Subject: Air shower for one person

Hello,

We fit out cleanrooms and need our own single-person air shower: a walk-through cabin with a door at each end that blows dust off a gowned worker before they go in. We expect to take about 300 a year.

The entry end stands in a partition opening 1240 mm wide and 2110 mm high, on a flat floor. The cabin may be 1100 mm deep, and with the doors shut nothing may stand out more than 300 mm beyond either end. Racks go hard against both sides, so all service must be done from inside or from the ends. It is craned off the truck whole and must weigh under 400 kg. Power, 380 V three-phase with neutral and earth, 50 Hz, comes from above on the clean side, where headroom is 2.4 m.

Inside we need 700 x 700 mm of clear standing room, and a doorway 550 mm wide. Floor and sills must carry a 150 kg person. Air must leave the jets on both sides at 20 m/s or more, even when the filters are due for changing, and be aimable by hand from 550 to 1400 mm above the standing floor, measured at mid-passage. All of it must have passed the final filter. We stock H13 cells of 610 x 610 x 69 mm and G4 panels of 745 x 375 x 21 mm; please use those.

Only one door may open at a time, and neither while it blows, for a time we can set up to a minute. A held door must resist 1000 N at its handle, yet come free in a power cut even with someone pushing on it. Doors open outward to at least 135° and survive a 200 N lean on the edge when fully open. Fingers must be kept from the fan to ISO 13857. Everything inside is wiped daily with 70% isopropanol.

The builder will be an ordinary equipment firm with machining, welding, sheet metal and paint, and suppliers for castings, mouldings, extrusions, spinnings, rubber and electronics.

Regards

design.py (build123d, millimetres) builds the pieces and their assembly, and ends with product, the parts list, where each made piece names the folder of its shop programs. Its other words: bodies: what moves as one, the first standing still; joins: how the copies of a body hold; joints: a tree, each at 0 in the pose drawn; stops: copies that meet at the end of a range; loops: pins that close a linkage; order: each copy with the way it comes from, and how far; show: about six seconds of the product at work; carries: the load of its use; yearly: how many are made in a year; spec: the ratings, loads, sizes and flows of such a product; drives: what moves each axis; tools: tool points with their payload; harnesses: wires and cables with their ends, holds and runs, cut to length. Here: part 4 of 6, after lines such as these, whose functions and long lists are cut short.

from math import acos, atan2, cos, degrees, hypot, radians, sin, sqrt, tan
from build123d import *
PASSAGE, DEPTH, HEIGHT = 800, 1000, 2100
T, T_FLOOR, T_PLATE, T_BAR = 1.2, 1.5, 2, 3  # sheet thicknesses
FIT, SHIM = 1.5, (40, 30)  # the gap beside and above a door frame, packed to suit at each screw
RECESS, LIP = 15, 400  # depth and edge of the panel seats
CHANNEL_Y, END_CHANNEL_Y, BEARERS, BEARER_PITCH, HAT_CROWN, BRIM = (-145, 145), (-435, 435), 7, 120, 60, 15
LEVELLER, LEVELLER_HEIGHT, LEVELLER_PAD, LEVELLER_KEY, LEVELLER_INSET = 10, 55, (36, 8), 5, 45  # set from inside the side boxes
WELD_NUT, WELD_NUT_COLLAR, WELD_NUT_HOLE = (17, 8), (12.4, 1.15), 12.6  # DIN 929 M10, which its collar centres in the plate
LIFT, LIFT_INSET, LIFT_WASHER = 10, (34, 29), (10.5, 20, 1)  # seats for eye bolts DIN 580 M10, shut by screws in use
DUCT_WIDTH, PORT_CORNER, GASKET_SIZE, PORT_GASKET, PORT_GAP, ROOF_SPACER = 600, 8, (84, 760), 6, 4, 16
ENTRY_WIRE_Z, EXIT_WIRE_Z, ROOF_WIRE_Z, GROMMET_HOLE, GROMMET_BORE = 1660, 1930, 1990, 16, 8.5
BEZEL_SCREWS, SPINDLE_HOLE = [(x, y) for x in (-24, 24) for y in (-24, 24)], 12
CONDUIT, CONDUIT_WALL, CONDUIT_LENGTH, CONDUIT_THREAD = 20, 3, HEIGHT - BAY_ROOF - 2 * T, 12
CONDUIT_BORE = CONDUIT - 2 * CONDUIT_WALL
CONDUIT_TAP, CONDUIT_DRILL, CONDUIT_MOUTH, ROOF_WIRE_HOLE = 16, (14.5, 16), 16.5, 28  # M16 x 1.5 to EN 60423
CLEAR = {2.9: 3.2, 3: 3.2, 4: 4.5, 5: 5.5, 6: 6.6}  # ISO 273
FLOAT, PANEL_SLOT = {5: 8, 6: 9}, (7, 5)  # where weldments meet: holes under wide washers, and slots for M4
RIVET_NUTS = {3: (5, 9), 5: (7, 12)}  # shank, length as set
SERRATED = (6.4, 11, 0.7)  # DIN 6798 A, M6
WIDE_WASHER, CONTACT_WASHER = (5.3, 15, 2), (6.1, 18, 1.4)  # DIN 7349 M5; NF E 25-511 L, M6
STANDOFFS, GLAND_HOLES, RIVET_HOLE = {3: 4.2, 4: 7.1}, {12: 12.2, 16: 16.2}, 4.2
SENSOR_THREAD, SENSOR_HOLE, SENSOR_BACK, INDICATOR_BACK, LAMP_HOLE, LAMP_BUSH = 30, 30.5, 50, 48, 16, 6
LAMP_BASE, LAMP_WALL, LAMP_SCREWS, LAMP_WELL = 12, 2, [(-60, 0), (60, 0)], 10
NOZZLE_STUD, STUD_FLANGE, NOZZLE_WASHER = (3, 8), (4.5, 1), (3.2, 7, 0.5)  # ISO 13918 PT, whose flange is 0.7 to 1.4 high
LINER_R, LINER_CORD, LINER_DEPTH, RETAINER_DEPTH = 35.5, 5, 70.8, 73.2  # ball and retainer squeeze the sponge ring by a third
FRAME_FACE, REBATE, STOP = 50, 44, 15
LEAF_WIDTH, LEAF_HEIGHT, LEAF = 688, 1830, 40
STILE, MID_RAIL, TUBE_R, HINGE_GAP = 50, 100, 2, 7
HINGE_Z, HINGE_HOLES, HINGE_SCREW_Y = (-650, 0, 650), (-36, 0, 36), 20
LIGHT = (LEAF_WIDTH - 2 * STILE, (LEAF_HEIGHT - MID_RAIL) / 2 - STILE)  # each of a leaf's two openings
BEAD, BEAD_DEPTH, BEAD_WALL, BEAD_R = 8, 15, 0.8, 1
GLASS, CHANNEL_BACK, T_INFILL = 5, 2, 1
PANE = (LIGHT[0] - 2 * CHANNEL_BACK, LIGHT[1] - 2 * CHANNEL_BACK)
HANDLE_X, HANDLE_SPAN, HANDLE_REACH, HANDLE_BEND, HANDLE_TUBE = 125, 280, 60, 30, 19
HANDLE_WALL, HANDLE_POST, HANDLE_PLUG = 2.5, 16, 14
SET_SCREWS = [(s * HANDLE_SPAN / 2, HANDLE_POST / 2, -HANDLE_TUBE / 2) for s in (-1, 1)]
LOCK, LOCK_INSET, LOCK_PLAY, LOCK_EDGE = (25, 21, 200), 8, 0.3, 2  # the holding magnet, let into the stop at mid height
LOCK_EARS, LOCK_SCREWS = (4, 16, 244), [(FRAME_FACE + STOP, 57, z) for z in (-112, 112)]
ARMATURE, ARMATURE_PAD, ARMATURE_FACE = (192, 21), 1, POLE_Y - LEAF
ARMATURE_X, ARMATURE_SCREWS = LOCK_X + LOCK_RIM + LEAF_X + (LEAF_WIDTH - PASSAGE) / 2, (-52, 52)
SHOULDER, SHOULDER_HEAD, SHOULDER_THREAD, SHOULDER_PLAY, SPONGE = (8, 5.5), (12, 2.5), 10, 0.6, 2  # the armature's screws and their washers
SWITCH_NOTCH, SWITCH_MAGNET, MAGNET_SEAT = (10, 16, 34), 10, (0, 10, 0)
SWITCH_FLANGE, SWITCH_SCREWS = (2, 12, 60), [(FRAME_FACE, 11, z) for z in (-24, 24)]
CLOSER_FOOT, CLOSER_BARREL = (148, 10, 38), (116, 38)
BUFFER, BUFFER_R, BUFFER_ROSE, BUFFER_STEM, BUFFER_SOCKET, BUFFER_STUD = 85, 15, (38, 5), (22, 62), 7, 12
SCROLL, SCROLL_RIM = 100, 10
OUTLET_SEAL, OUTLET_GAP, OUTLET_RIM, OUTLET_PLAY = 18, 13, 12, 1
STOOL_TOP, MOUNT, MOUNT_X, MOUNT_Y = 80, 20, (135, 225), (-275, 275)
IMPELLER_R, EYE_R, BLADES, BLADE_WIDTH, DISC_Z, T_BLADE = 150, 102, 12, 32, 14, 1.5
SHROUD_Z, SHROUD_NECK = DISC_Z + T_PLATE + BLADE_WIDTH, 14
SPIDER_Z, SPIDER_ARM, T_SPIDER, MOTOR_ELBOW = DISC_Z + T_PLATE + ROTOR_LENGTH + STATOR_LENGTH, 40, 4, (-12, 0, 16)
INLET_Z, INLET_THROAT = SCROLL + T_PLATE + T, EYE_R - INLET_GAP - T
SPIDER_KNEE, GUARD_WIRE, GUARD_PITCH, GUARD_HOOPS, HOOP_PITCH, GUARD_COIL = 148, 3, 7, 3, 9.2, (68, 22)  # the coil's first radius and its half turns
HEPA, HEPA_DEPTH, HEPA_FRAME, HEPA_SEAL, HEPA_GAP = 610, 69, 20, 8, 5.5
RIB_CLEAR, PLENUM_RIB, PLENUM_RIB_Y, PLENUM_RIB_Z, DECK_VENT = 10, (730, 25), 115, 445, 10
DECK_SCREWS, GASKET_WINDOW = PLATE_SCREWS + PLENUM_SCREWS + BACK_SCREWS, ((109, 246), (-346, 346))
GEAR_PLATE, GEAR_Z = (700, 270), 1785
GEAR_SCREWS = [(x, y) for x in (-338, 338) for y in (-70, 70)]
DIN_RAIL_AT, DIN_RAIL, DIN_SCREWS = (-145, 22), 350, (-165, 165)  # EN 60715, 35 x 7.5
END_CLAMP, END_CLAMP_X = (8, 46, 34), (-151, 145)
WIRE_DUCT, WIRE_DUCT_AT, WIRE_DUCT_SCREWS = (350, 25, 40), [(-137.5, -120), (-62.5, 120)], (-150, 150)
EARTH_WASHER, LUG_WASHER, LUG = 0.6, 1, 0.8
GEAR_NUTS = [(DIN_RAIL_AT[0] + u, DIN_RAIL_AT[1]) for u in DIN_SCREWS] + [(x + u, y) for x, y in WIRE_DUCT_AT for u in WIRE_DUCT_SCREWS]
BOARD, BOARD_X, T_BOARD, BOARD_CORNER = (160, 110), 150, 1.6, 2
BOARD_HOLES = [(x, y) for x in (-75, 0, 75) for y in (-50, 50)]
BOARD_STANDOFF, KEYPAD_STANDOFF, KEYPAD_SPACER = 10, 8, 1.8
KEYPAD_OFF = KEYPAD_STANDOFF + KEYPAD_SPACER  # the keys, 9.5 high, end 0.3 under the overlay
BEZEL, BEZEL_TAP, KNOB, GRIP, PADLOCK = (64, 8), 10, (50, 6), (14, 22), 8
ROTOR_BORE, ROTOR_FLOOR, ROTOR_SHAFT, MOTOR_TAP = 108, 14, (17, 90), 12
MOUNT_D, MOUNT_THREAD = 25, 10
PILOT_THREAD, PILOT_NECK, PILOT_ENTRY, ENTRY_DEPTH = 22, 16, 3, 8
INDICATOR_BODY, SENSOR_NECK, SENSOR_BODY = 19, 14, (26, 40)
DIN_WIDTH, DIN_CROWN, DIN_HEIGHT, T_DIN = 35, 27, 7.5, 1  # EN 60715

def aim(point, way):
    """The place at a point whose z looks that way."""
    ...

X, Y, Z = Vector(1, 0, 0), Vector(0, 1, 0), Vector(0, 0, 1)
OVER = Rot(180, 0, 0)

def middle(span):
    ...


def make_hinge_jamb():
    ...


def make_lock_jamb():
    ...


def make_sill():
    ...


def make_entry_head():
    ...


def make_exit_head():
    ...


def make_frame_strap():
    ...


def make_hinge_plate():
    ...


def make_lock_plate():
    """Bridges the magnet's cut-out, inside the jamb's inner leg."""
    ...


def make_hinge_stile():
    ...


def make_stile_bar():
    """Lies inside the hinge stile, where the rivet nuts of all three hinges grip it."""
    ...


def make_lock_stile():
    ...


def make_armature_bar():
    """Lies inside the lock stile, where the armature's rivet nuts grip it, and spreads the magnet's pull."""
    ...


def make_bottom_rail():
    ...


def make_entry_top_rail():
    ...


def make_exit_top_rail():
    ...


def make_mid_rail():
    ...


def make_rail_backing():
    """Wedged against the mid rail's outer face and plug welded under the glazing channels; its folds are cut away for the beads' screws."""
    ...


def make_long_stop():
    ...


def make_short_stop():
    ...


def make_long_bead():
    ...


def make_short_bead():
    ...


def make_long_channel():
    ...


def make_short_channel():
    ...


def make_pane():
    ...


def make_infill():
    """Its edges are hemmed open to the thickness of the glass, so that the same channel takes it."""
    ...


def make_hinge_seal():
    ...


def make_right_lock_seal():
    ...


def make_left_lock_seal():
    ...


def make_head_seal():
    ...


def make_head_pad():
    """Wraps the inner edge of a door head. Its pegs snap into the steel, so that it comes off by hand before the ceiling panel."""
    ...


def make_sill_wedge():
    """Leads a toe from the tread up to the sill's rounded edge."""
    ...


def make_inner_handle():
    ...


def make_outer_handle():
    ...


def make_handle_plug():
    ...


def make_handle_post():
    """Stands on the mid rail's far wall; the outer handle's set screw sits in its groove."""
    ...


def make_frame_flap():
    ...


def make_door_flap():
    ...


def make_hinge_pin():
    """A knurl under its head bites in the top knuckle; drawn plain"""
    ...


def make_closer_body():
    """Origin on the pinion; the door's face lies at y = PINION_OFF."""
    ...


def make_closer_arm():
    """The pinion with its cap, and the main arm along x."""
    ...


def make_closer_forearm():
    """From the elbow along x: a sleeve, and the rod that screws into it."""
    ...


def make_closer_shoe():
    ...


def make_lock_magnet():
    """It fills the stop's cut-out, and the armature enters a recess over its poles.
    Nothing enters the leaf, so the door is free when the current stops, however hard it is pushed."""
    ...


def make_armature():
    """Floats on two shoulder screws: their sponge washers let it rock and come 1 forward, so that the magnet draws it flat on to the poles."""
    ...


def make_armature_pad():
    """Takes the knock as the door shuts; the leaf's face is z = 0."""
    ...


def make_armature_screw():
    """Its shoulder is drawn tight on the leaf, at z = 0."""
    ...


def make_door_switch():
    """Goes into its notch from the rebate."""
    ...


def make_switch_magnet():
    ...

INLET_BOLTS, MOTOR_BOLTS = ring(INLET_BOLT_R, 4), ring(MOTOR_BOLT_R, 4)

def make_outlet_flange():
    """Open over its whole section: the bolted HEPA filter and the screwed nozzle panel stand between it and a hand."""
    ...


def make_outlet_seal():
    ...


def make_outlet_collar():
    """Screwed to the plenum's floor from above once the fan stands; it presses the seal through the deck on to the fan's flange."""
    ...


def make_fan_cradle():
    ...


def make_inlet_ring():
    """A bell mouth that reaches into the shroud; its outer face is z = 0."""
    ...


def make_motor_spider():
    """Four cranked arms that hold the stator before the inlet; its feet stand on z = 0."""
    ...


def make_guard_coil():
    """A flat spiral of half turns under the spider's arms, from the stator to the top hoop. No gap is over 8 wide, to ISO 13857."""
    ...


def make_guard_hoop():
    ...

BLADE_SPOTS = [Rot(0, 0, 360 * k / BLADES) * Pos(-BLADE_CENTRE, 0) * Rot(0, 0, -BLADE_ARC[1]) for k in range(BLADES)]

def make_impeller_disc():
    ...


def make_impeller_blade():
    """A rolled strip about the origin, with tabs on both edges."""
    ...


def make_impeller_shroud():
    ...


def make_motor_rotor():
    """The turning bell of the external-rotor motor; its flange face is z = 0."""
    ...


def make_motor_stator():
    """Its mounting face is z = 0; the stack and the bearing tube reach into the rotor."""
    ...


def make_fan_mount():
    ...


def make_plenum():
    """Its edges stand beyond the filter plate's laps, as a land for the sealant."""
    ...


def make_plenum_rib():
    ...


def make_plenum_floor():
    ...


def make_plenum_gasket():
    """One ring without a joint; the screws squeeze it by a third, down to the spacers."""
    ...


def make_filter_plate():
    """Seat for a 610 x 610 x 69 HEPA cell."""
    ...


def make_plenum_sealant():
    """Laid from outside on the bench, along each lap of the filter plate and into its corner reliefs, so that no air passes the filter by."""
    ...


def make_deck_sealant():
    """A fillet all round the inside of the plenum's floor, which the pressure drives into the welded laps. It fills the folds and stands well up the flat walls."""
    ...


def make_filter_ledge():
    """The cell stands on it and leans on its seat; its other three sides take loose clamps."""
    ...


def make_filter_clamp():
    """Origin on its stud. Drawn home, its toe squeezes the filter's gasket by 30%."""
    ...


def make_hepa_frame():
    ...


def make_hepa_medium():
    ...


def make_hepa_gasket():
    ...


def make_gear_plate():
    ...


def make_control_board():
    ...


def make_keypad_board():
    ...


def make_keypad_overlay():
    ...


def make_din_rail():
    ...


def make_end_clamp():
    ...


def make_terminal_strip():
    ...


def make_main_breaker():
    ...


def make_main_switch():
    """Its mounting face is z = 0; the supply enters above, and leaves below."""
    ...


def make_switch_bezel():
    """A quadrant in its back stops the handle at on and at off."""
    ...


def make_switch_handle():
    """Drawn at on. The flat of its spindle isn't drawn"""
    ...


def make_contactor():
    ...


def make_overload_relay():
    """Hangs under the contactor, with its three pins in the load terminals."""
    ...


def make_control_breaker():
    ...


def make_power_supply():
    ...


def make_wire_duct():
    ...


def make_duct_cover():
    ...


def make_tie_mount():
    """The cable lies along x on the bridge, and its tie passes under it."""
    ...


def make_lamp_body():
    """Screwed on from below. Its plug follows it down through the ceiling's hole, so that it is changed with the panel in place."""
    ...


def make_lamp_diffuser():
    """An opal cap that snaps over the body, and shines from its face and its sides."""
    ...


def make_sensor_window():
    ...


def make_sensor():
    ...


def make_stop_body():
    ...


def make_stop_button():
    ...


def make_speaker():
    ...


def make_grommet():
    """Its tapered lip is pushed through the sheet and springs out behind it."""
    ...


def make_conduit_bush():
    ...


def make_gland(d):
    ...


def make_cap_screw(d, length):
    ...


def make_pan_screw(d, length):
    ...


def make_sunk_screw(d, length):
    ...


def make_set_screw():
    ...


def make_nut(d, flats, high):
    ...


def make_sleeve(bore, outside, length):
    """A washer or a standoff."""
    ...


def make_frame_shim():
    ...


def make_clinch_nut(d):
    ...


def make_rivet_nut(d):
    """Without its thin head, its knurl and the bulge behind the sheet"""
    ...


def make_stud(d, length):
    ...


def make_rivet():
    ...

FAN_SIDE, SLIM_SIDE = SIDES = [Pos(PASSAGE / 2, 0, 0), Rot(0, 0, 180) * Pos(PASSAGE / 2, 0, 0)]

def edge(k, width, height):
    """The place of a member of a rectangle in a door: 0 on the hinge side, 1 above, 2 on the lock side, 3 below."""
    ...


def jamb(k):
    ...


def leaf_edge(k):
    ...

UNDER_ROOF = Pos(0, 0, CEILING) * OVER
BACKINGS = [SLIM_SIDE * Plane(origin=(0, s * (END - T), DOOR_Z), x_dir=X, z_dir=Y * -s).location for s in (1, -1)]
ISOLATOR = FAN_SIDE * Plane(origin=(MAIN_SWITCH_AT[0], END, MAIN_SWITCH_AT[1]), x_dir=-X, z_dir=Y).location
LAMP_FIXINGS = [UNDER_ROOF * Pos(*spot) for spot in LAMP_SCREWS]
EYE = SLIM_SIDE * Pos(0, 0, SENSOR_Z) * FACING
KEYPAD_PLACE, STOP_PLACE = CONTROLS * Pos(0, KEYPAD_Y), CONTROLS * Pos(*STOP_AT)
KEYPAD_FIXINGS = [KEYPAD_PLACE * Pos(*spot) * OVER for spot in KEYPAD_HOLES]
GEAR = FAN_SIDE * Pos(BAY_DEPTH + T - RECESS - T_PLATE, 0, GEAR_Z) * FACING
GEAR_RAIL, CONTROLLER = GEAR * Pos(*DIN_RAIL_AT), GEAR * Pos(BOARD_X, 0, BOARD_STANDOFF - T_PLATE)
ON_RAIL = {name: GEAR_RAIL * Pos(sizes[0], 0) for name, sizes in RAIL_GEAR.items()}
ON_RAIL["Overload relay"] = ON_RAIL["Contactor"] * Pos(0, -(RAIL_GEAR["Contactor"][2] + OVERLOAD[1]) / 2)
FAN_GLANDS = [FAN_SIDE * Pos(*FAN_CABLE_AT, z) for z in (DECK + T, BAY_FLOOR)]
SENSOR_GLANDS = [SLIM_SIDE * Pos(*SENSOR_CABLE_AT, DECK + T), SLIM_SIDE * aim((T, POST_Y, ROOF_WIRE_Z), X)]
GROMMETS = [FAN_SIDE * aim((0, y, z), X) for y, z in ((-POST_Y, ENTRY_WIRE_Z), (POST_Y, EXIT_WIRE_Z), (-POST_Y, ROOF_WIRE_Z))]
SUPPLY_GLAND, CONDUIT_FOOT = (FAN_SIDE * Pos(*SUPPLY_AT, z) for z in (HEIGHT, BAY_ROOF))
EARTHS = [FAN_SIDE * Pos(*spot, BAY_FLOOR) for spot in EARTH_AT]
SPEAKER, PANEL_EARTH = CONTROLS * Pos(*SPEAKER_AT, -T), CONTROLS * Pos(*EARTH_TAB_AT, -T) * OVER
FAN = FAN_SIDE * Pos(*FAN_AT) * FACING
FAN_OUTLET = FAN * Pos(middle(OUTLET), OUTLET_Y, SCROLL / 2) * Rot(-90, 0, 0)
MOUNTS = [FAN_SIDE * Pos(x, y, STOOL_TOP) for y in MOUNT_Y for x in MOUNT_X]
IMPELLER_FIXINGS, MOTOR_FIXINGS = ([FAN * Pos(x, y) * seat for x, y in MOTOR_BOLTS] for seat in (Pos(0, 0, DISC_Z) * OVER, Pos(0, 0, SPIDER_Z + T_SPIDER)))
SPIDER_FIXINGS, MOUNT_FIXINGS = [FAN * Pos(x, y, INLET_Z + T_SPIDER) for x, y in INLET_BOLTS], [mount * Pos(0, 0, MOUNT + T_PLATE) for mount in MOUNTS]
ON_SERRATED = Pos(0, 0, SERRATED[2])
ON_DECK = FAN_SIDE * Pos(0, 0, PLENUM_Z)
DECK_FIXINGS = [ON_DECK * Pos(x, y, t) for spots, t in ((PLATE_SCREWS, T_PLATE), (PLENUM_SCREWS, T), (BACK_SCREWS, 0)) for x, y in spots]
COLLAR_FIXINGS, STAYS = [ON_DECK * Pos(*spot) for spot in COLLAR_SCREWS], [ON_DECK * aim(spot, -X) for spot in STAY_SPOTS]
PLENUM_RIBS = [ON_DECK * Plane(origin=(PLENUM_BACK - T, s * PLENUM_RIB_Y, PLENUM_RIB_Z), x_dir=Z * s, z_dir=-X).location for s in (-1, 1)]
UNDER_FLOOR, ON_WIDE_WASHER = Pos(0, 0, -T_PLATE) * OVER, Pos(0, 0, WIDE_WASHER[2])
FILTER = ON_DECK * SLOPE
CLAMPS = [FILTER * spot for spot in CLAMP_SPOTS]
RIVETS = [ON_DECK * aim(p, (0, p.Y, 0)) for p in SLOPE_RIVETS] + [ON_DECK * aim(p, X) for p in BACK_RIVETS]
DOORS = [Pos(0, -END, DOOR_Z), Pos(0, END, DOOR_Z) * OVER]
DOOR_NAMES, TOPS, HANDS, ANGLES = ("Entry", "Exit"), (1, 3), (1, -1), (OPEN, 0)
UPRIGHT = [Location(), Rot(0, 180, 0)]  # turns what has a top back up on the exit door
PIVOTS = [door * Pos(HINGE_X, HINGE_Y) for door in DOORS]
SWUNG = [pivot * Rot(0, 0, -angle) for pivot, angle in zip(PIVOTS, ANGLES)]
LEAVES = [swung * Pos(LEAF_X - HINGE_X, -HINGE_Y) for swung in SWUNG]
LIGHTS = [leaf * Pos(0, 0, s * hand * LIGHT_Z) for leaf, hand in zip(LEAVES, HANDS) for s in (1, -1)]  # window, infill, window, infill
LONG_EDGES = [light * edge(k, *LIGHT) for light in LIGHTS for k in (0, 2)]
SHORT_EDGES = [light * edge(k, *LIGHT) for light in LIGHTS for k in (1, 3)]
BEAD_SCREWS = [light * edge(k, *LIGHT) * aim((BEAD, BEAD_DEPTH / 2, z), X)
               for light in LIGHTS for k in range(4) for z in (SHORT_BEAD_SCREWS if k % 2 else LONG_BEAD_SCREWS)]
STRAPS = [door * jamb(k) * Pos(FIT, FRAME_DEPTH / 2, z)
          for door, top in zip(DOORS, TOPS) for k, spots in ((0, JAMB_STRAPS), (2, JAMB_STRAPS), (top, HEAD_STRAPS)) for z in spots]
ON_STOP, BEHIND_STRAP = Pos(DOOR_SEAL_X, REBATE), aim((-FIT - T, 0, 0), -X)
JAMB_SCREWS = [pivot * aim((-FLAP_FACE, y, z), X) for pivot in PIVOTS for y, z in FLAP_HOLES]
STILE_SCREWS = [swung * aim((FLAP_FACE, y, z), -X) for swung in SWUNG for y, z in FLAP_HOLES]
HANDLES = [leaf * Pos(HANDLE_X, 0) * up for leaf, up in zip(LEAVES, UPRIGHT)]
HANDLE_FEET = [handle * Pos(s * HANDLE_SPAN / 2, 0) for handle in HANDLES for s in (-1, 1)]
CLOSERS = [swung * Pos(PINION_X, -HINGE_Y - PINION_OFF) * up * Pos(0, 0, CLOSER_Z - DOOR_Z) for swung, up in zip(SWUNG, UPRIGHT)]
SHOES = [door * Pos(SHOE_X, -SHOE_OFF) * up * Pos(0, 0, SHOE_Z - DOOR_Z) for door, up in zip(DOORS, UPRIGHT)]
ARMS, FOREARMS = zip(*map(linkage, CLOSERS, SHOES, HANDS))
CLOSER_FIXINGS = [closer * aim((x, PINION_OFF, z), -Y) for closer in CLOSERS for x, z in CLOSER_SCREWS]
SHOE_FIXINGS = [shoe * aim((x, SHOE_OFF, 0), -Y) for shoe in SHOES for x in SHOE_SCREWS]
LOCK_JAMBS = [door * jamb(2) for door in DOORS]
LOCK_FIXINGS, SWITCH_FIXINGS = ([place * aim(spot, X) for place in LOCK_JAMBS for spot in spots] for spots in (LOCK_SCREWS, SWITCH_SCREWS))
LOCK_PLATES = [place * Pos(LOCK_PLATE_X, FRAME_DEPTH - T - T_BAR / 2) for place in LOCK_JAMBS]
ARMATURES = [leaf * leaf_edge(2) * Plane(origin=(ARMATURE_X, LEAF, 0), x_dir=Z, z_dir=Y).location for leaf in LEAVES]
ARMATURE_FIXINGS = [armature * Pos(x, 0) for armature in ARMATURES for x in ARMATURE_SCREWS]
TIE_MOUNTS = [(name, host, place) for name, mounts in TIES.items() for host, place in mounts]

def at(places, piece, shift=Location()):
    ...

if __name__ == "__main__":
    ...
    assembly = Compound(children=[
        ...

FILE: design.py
        FAN_OUTLET * make_outlet_flange(),  # Outlet flange-1
        FAN_OUTLET * Pos(0, 0, (T_PLATE + OUTLET_GAP + T_BAR - OUTLET_SEAL) / 2) * make_outlet_seal(),  # Outlet seal-1
        FAN_OUTLET * Pos(0, 0, T_PLATE + OUTLET_GAP) * make_outlet_collar(),  # Outlet collar-1
        FAN_SIDE * Pos(middle(MOUNT_X), 0, STOOL_TOP + MOUNT) * make_fan_cradle(),  # Fan cradle-1
        FAN * Pos(0, 0, INLET_Z) * make_inlet_ring(),  # Inlet ring-1
        FAN * Pos(0, 0, INLET_Z) * make_motor_spider(),  # Motor spider-1
        FAN * Pos(0, 0, SPIDER_Z - GUARD_WIRE / 2) * make_guard_coil(),  # Guard coil-1
        *at([FAN * Pos(0, 0, INLET_Z + k * HOOP_PITCH) for k in range(1, GUARD_HOOPS + 1)], make_guard_hoop()),  # Guard hoop
        FAN * Pos(0, 0, SPIDER_Z) * make_motor_stator(),  # Motor stator-1
        FAN * Pos(0, 0, DISC_Z + T_PLATE) * make_motor_rotor(),  # Motor rotor-1
        FAN * Pos(0, 0, DISC_Z) * make_impeller_disc(),  # Impeller disc-1
        *at([FAN * spot for spot in BLADE_SPOTS], make_impeller_blade(), Pos(0, 0, DISC_Z + T_PLATE)),  # Impeller blade
        FAN * Pos(0, 0, SHROUD_Z) * make_impeller_shroud(),  # Impeller shroud-1
        *at(IMPELLER_FIXINGS + MOTOR_FIXINGS + SPIDER_FIXINGS + MOUNT_FIXINGS, make_sleeve(*SERRATED)),  # Fan washer
        *at(IMPELLER_FIXINGS, make_cap_screw(6, 12), ON_SERRATED),  # Impeller screw
        *at(MOTOR_FIXINGS, make_cap_screw(6, 14), ON_SERRATED),  # Motor screw
        *at(SPIDER_FIXINGS, make_cap_screw(6, 14), ON_SERRATED),  # Spider screw
        *at([FAN * Pos(x, y, SCROLL) * OVER for x, y in INLET_BOLTS], make_clinch_nut(6)),  # Scroll nut
        *at(MOUNTS, make_fan_mount()),  # Fan mount
        *at(MOUNT_FIXINGS, make_cap_screw(6, 10), ON_SERRATED),  # Mount screw

        ON_DECK * make_plenum(),  # Plenum-1
        ON_DECK * make_filter_plate(),  # Filter plate-1
        *at(RIVETS, make_rivet()),  # Plenum rivet
        *at(PLENUM_RIBS, make_plenum_rib()),  # Plenum rib
        ON_DECK * make_plenum_floor(),  # Plenum floor-1
        *at([ON_DECK * Pos(*spot) for spot in DECK_SCREWS], make_sleeve(FLOAT[6], ROOF_SPACER, PORT_GAP), UNDER_FLOOR),  # Plenum spacer
        ON_DECK * Pos(0, 0, -T_PLATE - (PORT_GASKET + PORT_GAP) / 2) * make_plenum_gasket(),  # Plenum gasket-1
        *at(DECK_FIXINGS + STAYS, make_sleeve(*WIDE_WASHER)),  # Plenum washer
        *at(DECK_FIXINGS, make_cap_screw(5, 14), ON_WIDE_WASHER),  # Plenum screw
        *at(STAYS, make_sleeve(FLOAT[6], ROOF_SPACER, RIB_CLEAR), Pos(0, 0, -T) * OVER),  # Ear spacer
        *at(STAYS, make_cap_screw(5, 20), ON_WIDE_WASHER),  # Ear screw
        *at(COLLAR_FIXINGS, make_clinch_nut(5), UNDER_FLOOR),  # Collar nut

        *at(COLLAR_FIXINGS, make_cap_screw(5, 8), Pos(0, 0, T_BAR)),  # Collar screw
        ON_DECK * make_plenum_sealant(),  # Plenum sealant-1
        ON_DECK * make_deck_sealant(),  # Deck sealant-1
        FILTER * Pos(0, -HEPA / 2) * make_filter_ledge(),  # Filter ledge-1
        FILTER * make_hepa_gasket(),  # HEPA gasket-1
        FILTER * Pos(0, 0, HEPA_GAP) * make_hepa_frame(),  # HEPA frame-1
        FILTER * Pos(0, 0, HEPA_GAP) * make_hepa_medium(),  # HEPA medium-1
        *at(CLAMPS, make_filter_clamp()),  # Filter clamp
        *at(CLAMPS, make_stud(6, 16), Pos(0, 0, -T_PLATE)),  # Clamp stud
        *at(CLAMPS, make_nut(6, 10, 5.2), Pos(0, 0, T_BAR)),  # Clamp nut

        *at(DOORS, make_hinge_jamb(), jamb(0)),  # Hinge jamb
        *at(LOCK_JAMBS, make_lock_jamb()),  # Lock jamb
        DOORS[0] * jamb(TOPS[0]) * make_entry_head(),  # Entry head-1
        DOORS[1] * jamb(TOPS[1]) * make_exit_head(),  # Exit head-1
        *at([door * jamb(top + 2) for door, top in zip(DOORS, TOPS)], make_sill()),  # Sill
        *at(STRAPS, make_frame_strap()),  # Frame strap
        *at(STRAPS, make_rivet_nut(5), aim((0, 0, 0), -X)),  # Strap nut
        *at(STRAPS, make_frame_shim()),  # Frame shim
        *at(STRAPS, make_sleeve(*WIDE_WASHER), BEHIND_STRAP),  # Frame washer
        *at(STRAPS, make_cap_screw(5, 16), BEHIND_STRAP * Pos(0, 0, WIDE_WASHER[2])),  # Frame screw
        *at([door * jamb(0) * Pos(FRAME_FACE - T, HINGE_SCREW_Y, z) for door in DOORS for z in HINGE_Z], make_hinge_plate()),  # Hinge plate
        *at(JAMB_SCREWS, make_rivet_nut(5), Pos(0, 0, -T_BAR)),  # Jamb nut
        *at(DOORS, make_hinge_seal(), jamb(0) * ON_STOP),  # Hinge seal
        *at(LOCK_JAMBS, make_right_lock_seal(), ON_STOP),  # Right lock seal
        *at(LOCK_JAMBS, make_left_lock_seal(), ON_STOP),  # Left lock seal
        *at([door * jamb(k) for door in DOORS for k in (1, 3)], make_head_seal(), ON_STOP),  # Head seal
        *at([door * jamb(top) for door, top in zip(DOORS, TOPS)], make_head_pad()),  # Head pad
        *at([door * jamb(top + 2) for door, top in zip(DOORS, TOPS)], make_sill_wedge()),  # Sill wedge
        *at(LOCK_PLATES, make_lock_plate()),  # Lock plate
        *at(LOCK_FIXINGS, make_rivet_nut(5)),  # Magnet nut
        *at(LOCK_JAMBS, make_lock_magnet()),  # Lock magnet
        *at(LOCK_FIXINGS, make_sunk_screw(5, 16), Pos(0, 0, LOCK_EARS[0])),  # Lock screw
        *at(LOCK_JAMBS, make_door_switch()),  # Door switch
        *at(SWITCH_FIXINGS, make_rivet_nut(3)),  # Switch nut
        *at(SWITCH_FIXINGS, make_sunk_screw(3, 8), Pos(0, 0, SWITCH_FLANGE[0])),  # Switch screw

        *at(LEAVES, make_hinge_stile(), leaf_edge(0)),  # Hinge stile
        *at(LEAVES, make_stile_bar(), leaf_edge(0) * Pos(T, HINGE_SCREW_Y)),  # Stile bar
        *at(LEAVES, make_lock_stile(), leaf_edge(2)),  # Lock stile
        *at(LEAVES, make_armature_bar(), leaf_edge(2) * Pos(ARMATURE_X, LEAF - T)),  # Armature bar
        LEAVES[0] * leaf_edge(TOPS[0]) * make_entry_top_rail(),  # Entry top rail-1
        LEAVES[1] * leaf_edge(TOPS[1]) * make_exit_top_rail(),  # Exit top rail-1
        *at([leaf * leaf_edge(top + 2) for leaf, top in zip(LEAVES, TOPS)], make_bottom_rail()),  # Bottom rail
        *at(LEAVES, make_mid_rail(), edge(1, LIGHT[0], MID_RAIL)),  # Mid rail
        *at(LEAVES, make_rail_backing(), edge(1, LIGHT[0], MID_RAIL) * Pos(MID_RAIL / 2, T)),  # Rail backing
        *at(LONG_EDGES, make_long_stop(), Pos(0, LEAF - BEAD_DEPTH)),  # Long stop
        *at(SHORT_EDGES, make_short_stop(), Pos(0, LEAF - BEAD_DEPTH)),  # Short stop
        *at(LONG_EDGES, make_long_channel(), Pos(0, LEAF / 2)),  # Long channel
        *at(SHORT_EDGES, make_short_channel(), Pos(0, LEAF / 2)),  # Short channel
        *at(LONG_EDGES, make_long_bead()),  # Long bead
        *at(SHORT_EDGES, make_short_bead()),  # Short bead
        *at(BEAD_SCREWS, make_pan_screw(2.9, 13)),  # Bead screw
        *at(LIGHTS[0::2], make_pane(), Pos(0, LEAF / 2)),  # Pane
        *at(LIGHTS[1::2], make_infill(), Pos(0, LEAF / 2)),  # Infill
        *at(HANDLES, make_inner_handle(), Pos(0, LEAF)),  # Inner handle
        *at(HANDLES, make_outer_handle(), Rot(0, 0, 180)),  # Outer handle
        *at(HANDLE_FEET, make_handle_plug(), aim((0, LEAF, 0), Y)),  # Handle plug
        *at(HANDLE_FEET, make_handle_post(), aim((0, LEAF - T, 0), -Y)),  # Handle post
        *at(HANDLE_FEET, make_cap_screw(6, 70), aim((0, -HANDLE_POST, 0), -Y)),  # Handle screw
        *at(HANDLE_FEET, make_set_screw(), Pos(0, -HANDLE_POST / 2, -HANDLE_TUBE / 2) * OVER),  # Set screw
        *at(ARMATURES, make_armature()),  # Armature
        *at(ARMATURES, make_armature_pad()),  # Armature pad
        *at(ARMATURE_FIXINGS, make_rivet_nut(5)),  # Armature nut
        *at(ARMATURE_FIXINGS, make_sleeve(SHOULDER[0], SHOULDER_HEAD[0], SPONGE), Pos(0, 0, SHOULDER[1] - SPONGE)),  # Armature washer
        *at(ARMATURE_FIXINGS, make_armature_screw()),  # Armature screw
        *at(LEAVES, make_switch_magnet(), leaf_edge(2) * aim(MAGNET_SEAT, X)),  # Switch magnet

        *at([pivot * Pos(0, 0, z) for pivot in PIVOTS for z in HINGE_Z], make_frame_flap()),  # Frame flap
        *at([swung * Pos(0, 0, z) for swung in SWUNG for z in HINGE_Z], make_door_flap()),  # Door flap
        *at([pivot * Pos(0, 0, z) * up for pivot, up in zip(PIVOTS, UPRIGHT) for z in HINGE_Z], make_hinge_pin()),  # Hinge pin
        *at(JAMB_SCREWS, make_sunk_screw(5, 16)),  # Jamb screw
        *at(STILE_SCREWS, make_sunk_screw(5, 16)),  # Stile screw
        *at(STILE_SCREWS, make_rivet_nut(5), Pos(0, 0, -T_BAR)),  # Stile nut
        *at(CLOSERS, make_closer_body()),  # Closer body
        *at(ARMS, make_closer_arm()),  # Closer arm
        *at(FOREARMS, make_closer_forearm()),  # Closer forearm
        *at(SHOES, make_closer_shoe()),  # Closer shoe
        *at(CLOSER_FIXINGS, make_rivet_nut(5)),  # Closer nut
        *at(CLOSER_FIXINGS, make_pan_screw(5, 25), Pos(0, 0, CLOSER_FOOT[1])),  # Closer screw
        *at(SHOE_FIXINGS, make_rivet_nut(5)),  # Shoe nut
        *at(SHOE_FIXINGS, make_pan_screw(5, 16), Pos(0, 0, T_BAR)),  # Shoe screw

        UNDER_ROOF * make_lamp_body(),  # Lamp body-1
        UNDER_ROOF * make_lamp_diffuser(),  # Lamp diffuser-1
        *at(LAMP_FIXINGS, make_clinch_nut(4), Pos(0, 0, -T) * OVER),  # Lamp nut
        *at(LAMP_FIXINGS, make_pan_screw(4, 8), Pos(0, 0, LAMP_WALL)),  # Lamp screw
        EYE * make_sensor(),  # Sensor-1
        EYE * make_sensor_window(),  # Sensor window-1
        EYE * Pos(0, 0, -T) * OVER * make_nut(SENSOR_THREAD, 36, 5),  # Sensor nut-1
        STOP_PLACE * make_stop_body(),  # Stop body-1
        STOP_PLACE * make_stop_button(),  # Stop button-1
        ISOLATOR * Pos(0, 0, -T) * make_main_switch(),  # Main switch-1
        ISOLATOR * make_switch_bezel(),  # Switch bezel-1
        ISOLATOR * make_switch_handle(),  # Switch handle-1
        *at([ISOLATOR * Pos(x, y, BEZEL[1]) for x, y in BEZEL_SCREWS], make_pan_screw(4, 16)),  # Bezel screw
        SPEAKER * make_speaker(),  # Speaker-1
        KEYPAD_PLACE * make_keypad_overlay(),  # Keypad overlay-1
        KEYPAD_PLACE * Pos(0, 0, -KEYPAD_OFF - T_BOARD) * make_keypad_board(),  # Keypad board-1
        *at(KEYPAD_FIXINGS, make_sleeve(3, STANDOFFS[3], KEYPAD_STANDOFF)),  # Keypad standoff
        *at(KEYPAD_FIXINGS, make_sleeve(CLEAR[3], 6, KEYPAD_SPACER), Pos(0, 0, KEYPAD_STANDOFF)),  # Keypad spacer
        *at(KEYPAD_FIXINGS, make_pan_screw(3, 8), Pos(0, 0, KEYPAD_OFF + T_BOARD)),  # Keypad screw
        GEAR * make_gear_plate(),  # Gear plate-1
        *at([GEAR * Pos(*spot, -T_PLATE - RECESS) for spot in GEAR_SCREWS], make_sleeve(4, STANDOFFS[4], RECESS)),  # Gear standoff
        *at([GEAR * Pos(*spot) for spot in GEAR_SCREWS], make_pan_screw(4, 8)),  # Gear screw
        GEAR_RAIL * make_din_rail(),  # DIN rail-1
        *at([GEAR_RAIL * Pos(x, 0) for x in END_CLAMP_X], make_end_clamp()),  # End clamp
        *at([GEAR * Pos(*spot) for spot in WIRE_DUCT_AT], make_wire_duct()),  # Wire duct
        *at([GEAR * Pos(*spot) for spot in WIRE_DUCT_AT], make_duct_cover()),  # Duct cover
        *at([GEAR * Pos(*spot, -T_PLATE) * OVER for spot in GEAR_NUTS], make_clinch_nut(4)),  # Rail nut
        *at([GEAR * Pos(*spot, T_DIN) for spot in GEAR_NUTS], make_pan_screw(4, 8)),  # Rail screw
        ON_RAIL["Terminal strip"] * make_terminal_strip(),  # Terminal strip-1
        ON_RAIL["Main breaker"] * make_main_breaker(),  # Main breaker-1
        ON_RAIL["Contactor"] * make_contactor(),  # Contactor-1
        ON_RAIL["Overload relay"] * make_overload_relay(),  # Overload relay-1
        ON_RAIL["Control breaker"] * make_control_breaker(),  # Control breaker-1
        ON_RAIL["Power supply"] * make_power_supply(),  # Power supply-1
        CONTROLLER * make_control_board(),  # Control board-1
        *at([GEAR * Pos(BOARD_X + x, y, -T_PLATE) for x, y in BOARD_HOLES], make_sleeve(3, STANDOFFS[3], BOARD_STANDOFF)),  # Board standoff
        *at([GEAR * Pos(BOARD_X + x, y, BOARD_STANDOFF - T_PLATE + T_BOARD) for x, y in BOARD_HOLES], make_pan_screw(3, 6)),  # Board screw
        *at(EARTHS, make_stud(5, 16), Pos(0, 0, -T)),  # Earth stud
        *at(EARTHS, make_sleeve(5.3, 10, EARTH_WASHER)),  # Earth washer
        *at(EARTHS, make_sleeve(5.3, 10, LUG_WASHER), Pos(0, 0, EARTH_WASHER)),  # Lug washer
        *at(EARTHS, make_nut(5, 8, 4.7), Pos(0, 0, EARTH_WASHER + LUG_WASHER + LUG)),  # Earth nut
        SUPPLY_GLAND * make_gland(16),  # Supply gland-1
        CONDUIT_FOOT * make_conduit_bush(),  # Conduit bush-1
        *at(FAN_GLANDS, make_gland(16)),  # Motor gland
        *at(FAN_GLANDS, make_nut(16, 22, 5), Pos(0, 0, -T) * OVER),  # Motor gland nut
        *at(SENSOR_GLANDS, make_gland(12)),  # Sensor gland
        *at(SENSOR_GLANDS, make_nut(12, 17, 5), Pos(0, 0, -T) * OVER),  # Sensor gland nut
        *at(GROMMETS, make_grommet()),  # Grommet
        *at([place for *_, place in TIE_MOUNTS], make_tie_mount()),  # Tie mount
    ])


# ======== The product

def each(name, count, run=0):
    """The names of count copies of a piece: the first such run of them, or a later one."""
    return [f"{name}-{run * count + k + 1}" for k in range(count)]


def point(place, *offset):
    return [round(v, 3) for v in (place * Pos(*offset)).position]


def way(place, local=Z):
    return [round(v, 6) for v in (place * Pos(local)).position - place.position]


def put(copies, direction, travel=40):
    return {"put": [copies] if isinstance(copies, str) else copies, "from": list(direction), "travel": travel}


def first(copy):
    return {"put": [copy]}


def drive_in(name, places, numbers=None, travel=25, local=Z):
    """Steps that put copies along their own axes; numbers count from 0."""
    steps = {}
    for k in range(len(places)) if numbers is None else numbers:
        steps.setdefault(tuple(way(places[k], local)), []).append(f"{name}-{k + 1}")
    return [put(copies, direction, travel) for direction, copies in steps.items()]


def carry_in(copies, side, *moves):
    """What comes in through the entry; the moves lead from its place to the passage, in the axes of that side box."""
    return {"put": [copies] if isinstance(copies, str) else copies, "path": [way(side, move) for move in moves] + [[0, -1.2 * DEPTH, 0]]}


def joined(copies, to, how):
    return [[copy, to, how] for copy in copies]


def quarter(place):
    """The side of the gear plate's middle on which a place lies, along y and along z."""
    return [1 if v >= 0 else -1 for v in (place.position.Y, place.position.Z - GEAR_Z)]


def mounts_on(copy, corner=None):
    """The tie mounts that stick on a copy: all, or those of one quarter."""
    return [f"Tie mount-{n}" for n, (_, host, place) in enumerate(TIE_MOUNTS, 1) if host == copy and corner in (None, quarter(place))]


def made(material, finish, *names, **more):
    return {name: {"folder": name.lower().replace(" ", "_"), "material": material, "finish": finish, **more} for name in names}


def standard(size, *names, finish="stainless steel", **more):
    return {name: {"bought": size, "finish": finish, **more} for name in names}


def unit(name, finish, material, grams, **more):
    return {"bought": name, "finish": finish, "material": material, "grams": grams, **more}


def threads(d, pitch, starts, along, male=False):
    return [{"male": male, "d": d, "pitch": pitch, "from": list(Vector(p)), "to": list(Vector(p) + along)} for p in starts]


PAINT, FAN_PAINT, POLISHED, SATIN, ZINC = "#d6d4cf paint", "#8d9499 paint", "polished stainless steel", "brushed stainless steel", "zinc steel"
FILMED = "#c3c7d1 plastic"  # stainless sheet, cut, folded and shipped in its protective film, which is no piece of its own
MOTOR = "external-rotor fan motor 138, 380 V 3-phase 750 W 2750 rpm, sealed ball bearings, with lead"
CLOSER = "overhead door closer EN 1154 size 2, hydraulic, with backcheck and hold-open arm"
HEPA_FILTER, PRE_FILTER = "HEPA filter H13 610x610x69 with gasket", "washable prefilter G4 745x375x21"
LED_LAMP, EYE_UNIT = "square LED ceiling lamp 24 V 15 W", "infrared diffuse sensor 24 V, three-wire NPN, M12 socket, chrome bezel"
STOP_UNIT = "emergency stop switch 22 mm, latching, 2 NC"
STARTER = "DIN rail motor starter: contactor 3-pole 9 A, coil 24 V DC 3 W, with thermal overload relay 1.6 to 2.5 A"
ARMATURE_UNIT = f"armature plate {ARMATURE[0]}x{ARMATURE[1]}x{ARMATURE_FACE - ARMATURE_PAD} for a door magnet, bright nickel, with rubber pad and sponge washers"
BUFFER_UNIT = f"wall door stop {BUFFER} long with rubber buffer, M6 stud"
HANDLE_UNIT = "main switch handle unit 64x64, red on yellow, padlockable, detents at on and off"
ORIGIN = [(0, 0, 0)]

pieces = {
    **made("steel DC01", PAINT, "Base pan", "Base channel", "End channel", "Tread bearer", "Sill bearer", "Fan foot", "Slim foot", "Fan stool",
           "Blank panel", "Sensor panel", "Control panel", "Grille panel", "Ceiling panel", "Nozzle panel", "Panel rib", "Prefilter stop"),
    **made("galvanised steel DX51D", PAINT, "Corner plate", "Side sheet", "Wall rib", "Cable rail", "Fan front post", "Fan rear post", "Fan deck", "Control bay", "Fan cap",
           "Slim front post", "Slim rear post", "Stop backing", "Slim deck", "Seam rail", "Slim cap", "Roof shell", "Roof end", "Roof duct"),
    **made("stainless steel 304", PAINT, "Supply conduit", threads=threads(CONDUIT_TAP, 1.5, [(0, 0, CONDUIT_LENGTH)], Z * -CONDUIT_THREAD)),
    **made("steel DC01", FAN_PAINT, "Scroll back", "Scroll wrap", "Scroll front", "Outlet flange", "Fan cradle", "Inlet ring"),
    **made("mild steel S235", FAN_PAINT, "Motor spider", "Guard coil", "Guard hoop"),
    **made("aluminium 5052-H32", "aluminium", "Impeller disc", "Impeller blade", "Impeller shroud"),
    **made("galvanised steel DX51D", ZINC, "Plenum", "Plenum floor", "Plenum rib", "Filter plate", "Filter ledge", "Filter clamp", "Outlet collar", "Prefilter rail", "Gear plate"),
    **made("stainless steel 304", FILMED, "Tread", "Infill"),
    **made("stainless steel 304", SATIN, "Handle post", "Frame strap", "Hinge plate", "Lock plate", "Stile bar", "Armature bar", "Rail backing", "Nozzle retainer"),
    **made("stainless steel 304", POLISHED, "Nozzle seat", "Nozzle ball", "Hinge jamb", "Lock jamb", "Entry head", "Exit head", "Sill",
           "Hinge stile", "Lock stile", "Entry top rail", "Exit top rail", "Bottom rail", "Mid rail",
           "Long stop", "Short stop", "Long bead", "Short bead", "Inner handle"),
    **made("stainless steel 304", POLISHED, "Outer handle", threads=threads(3, 0.5, SET_SCREWS, Z * HANDLE_WALL)),
    **made("stainless steel 304", SATIN, "Handle plug", threads=threads(6, 1, ORIGIN, Z * HANDLE_PLUG)),
    **made("foam", "black rubber", "Upright seal", "Cross seal", "Ceiling seal", "Roof seal", "Outlet seal", "Port gasket", "Plenum gasket"),  # closed-cell EPDM with an adhesive back
    **made("rubber EPDM", "black rubber", "Hinge seal", "Right lock seal", "Left lock seal", "Head seal", flexible=True),
    **made("foam", "grey rubber", "Head pad"),  # closed-cell EPDM, moulded with a smooth skin
    **made("rubber EPDM", "grey rubber", "Long channel", "Short channel", "Sill wedge"),
    **made("FR4", "green plastic", "Control board", "Keypad board"),
    **made("PC", "clear", "Keypad overlay"),

    "Pane": unit(f"tempered glass {PANE[0]:g}x{PANE[1]:g}x{GLASS}", "clear", "glass", 5920),
    "Levelling foot": unit(f"levelling foot M{LEVELLER}x{LEVELLER_HEIGHT}, pad {LEVELLER_PAD[0]}, hexagon socket", "stainless steel", "stainless steel 304", 85,
                           threads=threads(LEVELLER, 1.5, [(0, 0, LEVELLER_PAD[1])], Z * (LEVELLER_HEIGHT - LEVELLER_PAD[1]), True)),
    "Corner nut": unit(f"weld nut DIN 929 M{LEVELLER}", PAINT, "mild steel", 10, threads=threads(LEVELLER, 1.5, [Z * -WELD_NUT_COLLAR[1]], Z * WELD_NUT[1])),
    "Lifting nut": unit(f"weld nut DIN 929 M{LIFT} A2", "stainless steel", "stainless steel 304", 10, threads=threads(LIFT, 1.5, [Z * -WELD_NUT_COLLAR[1]], Z * WELD_NUT[1])),
    "Blanking washer": unit("nylon sealing washer 10.5x20x1", "white plastic", "PA6", 0.3),
    "Motor stator": unit(MOTOR, "aluminium", "aluminium", 4600, threads=threads(6, 1, MOTOR_BOLTS, Z * -MOTOR_TAP)),
    "Motor rotor": unit(MOTOR, "black paint", "steel", 3200, threads=threads(6, 1, MOTOR_BOLTS, Z * MOTOR_TAP)),
    "Fan mount": unit("rubber mount 25x20 M6 male-female", "black rubber", "rubber NR", 28,
                      threads=threads(6, 1, ORIGIN, Z * -MOUNT_THREAD, True) + threads(6, 1, [(0, 0, MOUNT)], Z * -MOUNT_THREAD)),
    "HEPA frame": unit(HEPA_FILTER, "aluminium", "aluminium", 2300),
    "HEPA medium": unit(HEPA_FILTER, "white plastic", "glass fibre filter paper", 1400),
    "HEPA gasket": unit(HEPA_FILTER, "black rubber", "foam", 30),
    "Prefilter frame": unit(PRE_FILTER, "aluminium", "aluminium", 550),
    "Prefilter medium": unit(PRE_FILTER, "white plastic", "polyester filter fleece", 150),
    "Frame flap": unit("loose-pin butt hinge 100x76x3, frame flap", POLISHED, "stainless steel 304", 115),
    "Door flap": unit("loose-pin butt hinge 100x76x3, door flap", POLISHED, "stainless steel 304", 100),
    "Hinge pin": unit("knurled hinge pin 7x100", POLISHED, "stainless steel 304", 33),
    "Closer body": unit(CLOSER, "#b4b4b6 paint", "aluminium", 700),
    "Closer arm": unit(CLOSER, "#b4b4b6 paint", "steel", 330),
    "Closer forearm": unit(CLOSER, "#b4b4b6 paint", "steel", 130),
    "Closer shoe": unit(CLOSER, "#b4b4b6 paint", "steel", 50),
    "Buffer post": unit(BUFFER_UNIT, SATIN, "stainless steel 304", 110, threads=threads(6, 1, ORIGIN, Z * -BUFFER_STUD, True)),
    "Buffer tip": unit(BUFFER_UNIT, "grey rubber", "rubber EPDM", 18),
    "Lock magnet": unit(f"narrow mortise electromagnetic lock {LOCK[2]}x{LOCK[0]}x{LOCK[1]}, face-holding, 1500 N, 24 V 4 W, fail-safe, with lead and plug", POLISHED, "steel", 680),
    "Armature": unit(ARMATURE_UNIT, POLISHED, "mild steel", 240),
    "Armature pad": unit(ARMATURE_UNIT, "grey rubber", "rubber EPDM", 4),
    "Armature washer": unit(ARMATURE_UNIT, "grey rubber", "foam", 0.1),
    "Armature screw": unit(f"low-head shoulder screw M5, shoulder {SHOULDER[0]}x{SHOULDER[1]}, with locking patch", "stainless steel", "stainless steel 304", 6,
                           threads=threads(5, 0.8, ORIGIN, Z * -SHOULDER_THREAD, True)),
    "Door switch": unit("flanged reed door switch 24 V, with lead and plug", "dark grey plastic", "ABS", 15),
    "Switch magnet": unit("switch magnet 10x15 with adhesive flange", "grey plastic", "ABS", 5),
    "Lamp body": unit(LED_LAMP, "white paint", "aluminium", 320),
    "Lamp diffuser": unit(LED_LAMP, "#fffff6 plastic", "PC", 90),
    "Green indicator": unit("LED indicator lamp 22 mm 24 V 0.5 W green", "#14855a plastic", "PC", 20, threads=threads(PILOT_THREAD, 1, ORIGIN, Z * -PILOT_NECK, True)),
    "Orange indicator": unit("LED indicator lamp 22 mm 24 V 0.5 W orange", "#f47a20 plastic", "PC", 20, threads=threads(PILOT_THREAD, 1, ORIGIN, Z * -PILOT_NECK, True)),
    "Pilot nut": unit("panel nut M22x1", "black plastic", "PA6", 3, threads=threads(PILOT_THREAD, 1, ORIGIN, Z * 7)),
    "Sensor": unit(EYE_UNIT, "chrome", "ABS", 70, threads=threads(SENSOR_THREAD, 1.5, ORIGIN, Z * -SENSOR_NECK, True)),
    "Sensor window": unit(EYE_UNIT, "black plastic", "PC", 1),
    "Sensor nut": unit("panel nut M30x1.5", "black plastic", "PA6", 3, threads=threads(SENSOR_THREAD, 1.5, ORIGIN, Z * 5)),
    "Stop body": unit(STOP_UNIT, "yellow plastic", "PA6", 45, threads=threads(PILOT_THREAD, 1, ORIGIN, Z * -PILOT_NECK, True)),
    "Stop button": unit(STOP_UNIT, "red plastic", "PA6", 15),
    "Speaker": unit("loudspeaker 57 mm 8 ohm 1 W with adhesive rim", "black plastic", "steel", 45),
    "DIN rail": unit(f"DIN rail 35x7.5, {DIN_RAIL} long", ZINC, "steel", 120),
    "End clamp": unit("DIN rail end clamp", "grey plastic", "PA6", 8),
    "Wire duct": unit(f"slotted wiring duct 25x40, {WIRE_DUCT[0]} long", "grey plastic", "PVC", 45),
    "Duct cover": unit(f"wiring duct cover 25, {WIRE_DUCT[0]} long", "grey plastic", "PVC", 19),
    "Tie mount": unit("self-adhesive cable tie mount 20x20", "white plastic", "ABS", 1),
    "Terminal strip": unit("DIN rail terminal blocks 2.5 mm2, 9 ways, two earthed to the rail", "grey plastic", "PA6", 90),
    "Main switch": unit("rotary load-break switch 4-pole 20 A 400 V, IEC 60947-3, shrouded terminals, with earth terminal", "dark grey plastic", "PA6", 190,
                        threads=threads(4, 0.7, BEZEL_SCREWS, Z * -BEZEL_TAP)),
    "Switch bezel": unit(HANDLE_UNIT, "yellow plastic", "PA6", 30),
    "Switch handle": unit(HANDLE_UNIT, "red plastic", "PA6", 25),
    "Main breaker": unit("DIN rail circuit breaker 4-pole C10 400 V", "white plastic", "PA6", 450),
    "Contactor": unit(STARTER, "dark grey plastic", "PA6", 480),
    "Overload relay": unit(STARTER, "dark grey plastic", "PA6", 125),
    "Control breaker": unit("DIN rail circuit breaker 1-pole and neutral C2 230 V", "white plastic", "PA6", 115),
    "Earth tab": unit("weld tab 6.3x0.8 for earthing", "copper", "mild steel", 1),
    "Earth washer": unit("serrated lock washer DIN 6798 A M5", ZINC, "steel", 0.3),
    "Fan washer": unit("serrated lock washer DIN 6798 A M6", ZINC, "steel", 0.4),
    "Roof washer": unit("toothed contact washer NF E 25-511 L M6", ZINC, "steel", 2.4),
    **{name: unit("heavy washer DIN 7349 M5", "stainless steel", "stainless steel 304", 2.4) for name in ("Frame washer", "Plenum washer")},
    "Frame shim": unit(f"horseshoe shim pack {SHIM[0]}x{SHIM[1]}, leaves of 0.5", "stainless steel", "stainless steel 304", 12),
    "Roof spacer": unit(f"steel spacer {FLOAT[6]}x{ROOF_SPACER}x{PORT_GAP}", PAINT, "mild steel", 2.5),
    "Plenum spacer": unit(f"stainless spacer {FLOAT[6]}x{ROOF_SPACER}x{PORT_GAP}", "stainless steel", "stainless steel 304", 4.3),
    "Ear spacer": unit(f"stainless spacer {FLOAT[6]}x{ROOF_SPACER}x{RIB_CLEAR}", "stainless steel", "stainless steel 304", 11),
    "Power supply": unit("DIN rail power supply 230 V to 24 V 60 W", "dark grey plastic", "PC", 190),
    "Motor gland nut": unit("gland lock nut M16x1.5", "grey plastic", "PA6", 2, threads=threads(16, 1.5, ORIGIN, Z * 5)),
    "Sensor gland nut": unit("gland lock nut M12x1.5", "grey plastic", "PA6", 1, threads=threads(12, 1.5, ORIGIN, Z * 5)),
    "Grommet": unit(f"rubber grommet {GROMMET_HOLE}x{GROMMET_BORE}", "black rubber", "rubber EPDM", 1),
    "Conduit bush": unit(f"rubber conduit end bush {CONDUIT_BORE}x9", "black rubber", "rubber EPDM", 2),
    "Keypad spacer": unit(f"nylon spacer 3.2x6x{KEYPAD_SPACER}", "white plastic", "PA6", 0.1),
    **{name: unit("neutral-cure silicone sealant", "#d6d4cf rubber", "silicone", grams)
       for name, grams in (("Face sealant", 20), ("Passage sealant", 19), ("Roof sealant", 1), ("Base sealant", 8), ("Tread sealant", 22),
                           ("Fan rim sealant", 2), ("Slim rim sealant", 2), ("Plenum sealant", 42), ("Deck sealant", 62))},
    "Nozzle liner": unit(f"EPDM sponge cord ring {2 * LINER_R - LINER_CORD:g}x{LINER_CORD}", "black rubber", "foam", 2),
    "Nozzle stud": unit("weld stud ISO 13918 PT M3x8", "stainless steel", "stainless steel 304", 0.5,
                        threads=threads(3, 0.5, [Z * STUD_FLANGE[1]], Z * (NOZZLE_STUD[1] - STUD_FLANGE[1]), True)),
    **{name: unit(f"flush rivet nut M{d}, grip to {grip}", "stainless steel", "stainless steel 304", grams, threads=threads(d, pitch, ORIGIN, Z * -RIVET_NUTS[d][1]))
       for d, pitch, grip, grams, *names in ((3, 0.5, 2, 0.7, "Switch nut"), (5, 0.8, 3, 2, "Closer nut", "Shoe nut", "Strap nut", "Magnet nut"),
                                             (5, 0.8, 5, 2, "Jamb nut", "Stile nut", "Armature nut"))
       for name in names},

    **standard("GLAND M16", "Supply gland", "Motor gland", finish="grey plastic"),
    **standard("GLAND M12", "Sensor gland", finish="grey plastic"),
    **standard("TAPPING 4.2x13", "Base screw"),
    **standard("TAPPING 2.9x13", "Bead screw"),
    **standard("ISO7380 M4x8", "Panel screw", finish=PAINT),
    **standard("ISO7380 M10x16", "Blanking screw"),
    **standard("ISO4762 M5x8", "Collar screw"),
    **standard("ISO4762 M5x14", "Plenum screw"),
    **standard("ISO4762 M5x16", "Frame screw"),
    **standard("ISO4762 M5x20", "Ear screw"),
    **standard("ISO4762 M6x10", "Mount screw"),
    **standard("ISO4762 M6x12", "Impeller screw"),
    **standard("ISO4762 M6x14", "Roof bolt", "Motor screw", "Spider screw"),
    **standard("ISO4762 M6x70", "Handle screw"),
    **standard("ISO10642 M3x8", "Switch screw"),
    **standard("ISO10642 M5x16", "Jamb screw", "Stile screw", "Lock screw"),
    **standard("ISO7045 M3x6", "Board screw"),
    **standard("ISO7045 M3x8", "Keypad screw"),
    **standard("ISO7045 M4x8", "Lamp screw", "Gear screw", "Rail screw"),
    **standard("ISO7045 M4x16", "Bezel screw"),
    **standard("ISO7045 M5x16", "Shoe screw"),
    **standard("ISO7045 M5x25", "Closer screw"),

    **standard("ISO4026 M3x4", "Set screw"),
    **standard("ISO7089 M3", "Nozzle washer"),
    **standard("ISO4032 M3", "Nozzle nut"),
    **standard("ISO7089 M5", "Lug washer"),
    **standard("ISO4032 M5", "Earth nut"),
    **standard("ISO4032 M6", "Clamp nut"),
    **standard("ISO7089 M10", "Foot washer"),
    **standard("ISO4032 M10", "Foot nut"),
    **standard("DIN466 M4", "Knurled nut"),
    **standard("RIVET 4x3.2", "Plenum rivet", finish=ZINC),
    **standard("CLINCH M4", "Rail nut", "Lamp nut", finish=ZINC),
    **standard("CLINCH M5", "Deck nut", "Collar nut", "Rib nut", finish=ZINC),
    **standard("CLINCH M6", "Stool nut", "Cap nut", "Scroll nut", "Backing nut", finish=ZINC),
    **standard("STANDOFF M3x8", "Keypad standoff", finish=ZINC),
    **standard("STANDOFF M3x10", "Board standoff", finish=ZINC),
    **standard("STANDOFF M4x15", "Panel standoff", "Gear standoff", finish=ZINC),
    **standard("STUD M4x12", "Prefilter stud", finish=ZINC),
    **standard("STUD M5x16", "Earth stud", finish=ZINC),
    **standard("STUD M6x16", "Clamp stud", finish=ZINC),
}

# ---- Base, side boxes and roof: laps are spot welded, butts are stitched by TIG, and nuts are projection welded.
channels, corner_plates = each("Base channel", 2) + each("End channel", 2), each("Corner plate", 4)
bearers = each("Tread bearer", BEARERS) + each("Sill bearer", 2)
joins = joined(channels + corner_plates + bearers, "Base pan-1", "weld") + [["Tread-1", "Base pan-1", "rests"]]
joins += [[nut, plate, "weld"] for nut, plate in zip(each("Corner nut", 4) + each("Lifting nut", 4), each("Corner plate", 8))]
order = [first("Base pan-1"), put(corner_plates, -Z), put(each("Corner nut", 4), -Z), put(channels, -Z), put(bearers, Z), put(each("Levelling foot", 4), -Z, 70)]
on_posts = {"Fan rear post-1": [put("Cable rail-1", -Y, 120)]}
joins += [["Cable rail-1", "Fan rear post-1", "weld"]]
for n, (copy, backing) in enumerate(zip(("Slim front post-1", "Slim rear post-1"), BACKINGS), 1):
    joins += [[f"Stop backing-{n}", copy, "weld"], [f"Stop backing-{n}", "Side sheet-2", "weld"], [f"Backing nut-{n}", f"Stop backing-{n}", "press"]]
    on_posts[copy] = [{"group": f"backing {n}", "steps": [first(f"Stop backing-{n}"), put(f"Backing nut-{n}", way(backing))]}, put(f"@backing {n}", -X, 150)]
ribs_with_nuts = []
for n, (rib, nut) in enumerate(zip(each("Wall rib", 2), each("Rib nut", 2)), 1):
    joins += [[nut, rib, "press"]]
    ribs_with_nuts += [{"group": f"rib {n}", "steps": [first(rib), put(nut, X)]}, put(f"@rib {n}", -X)]
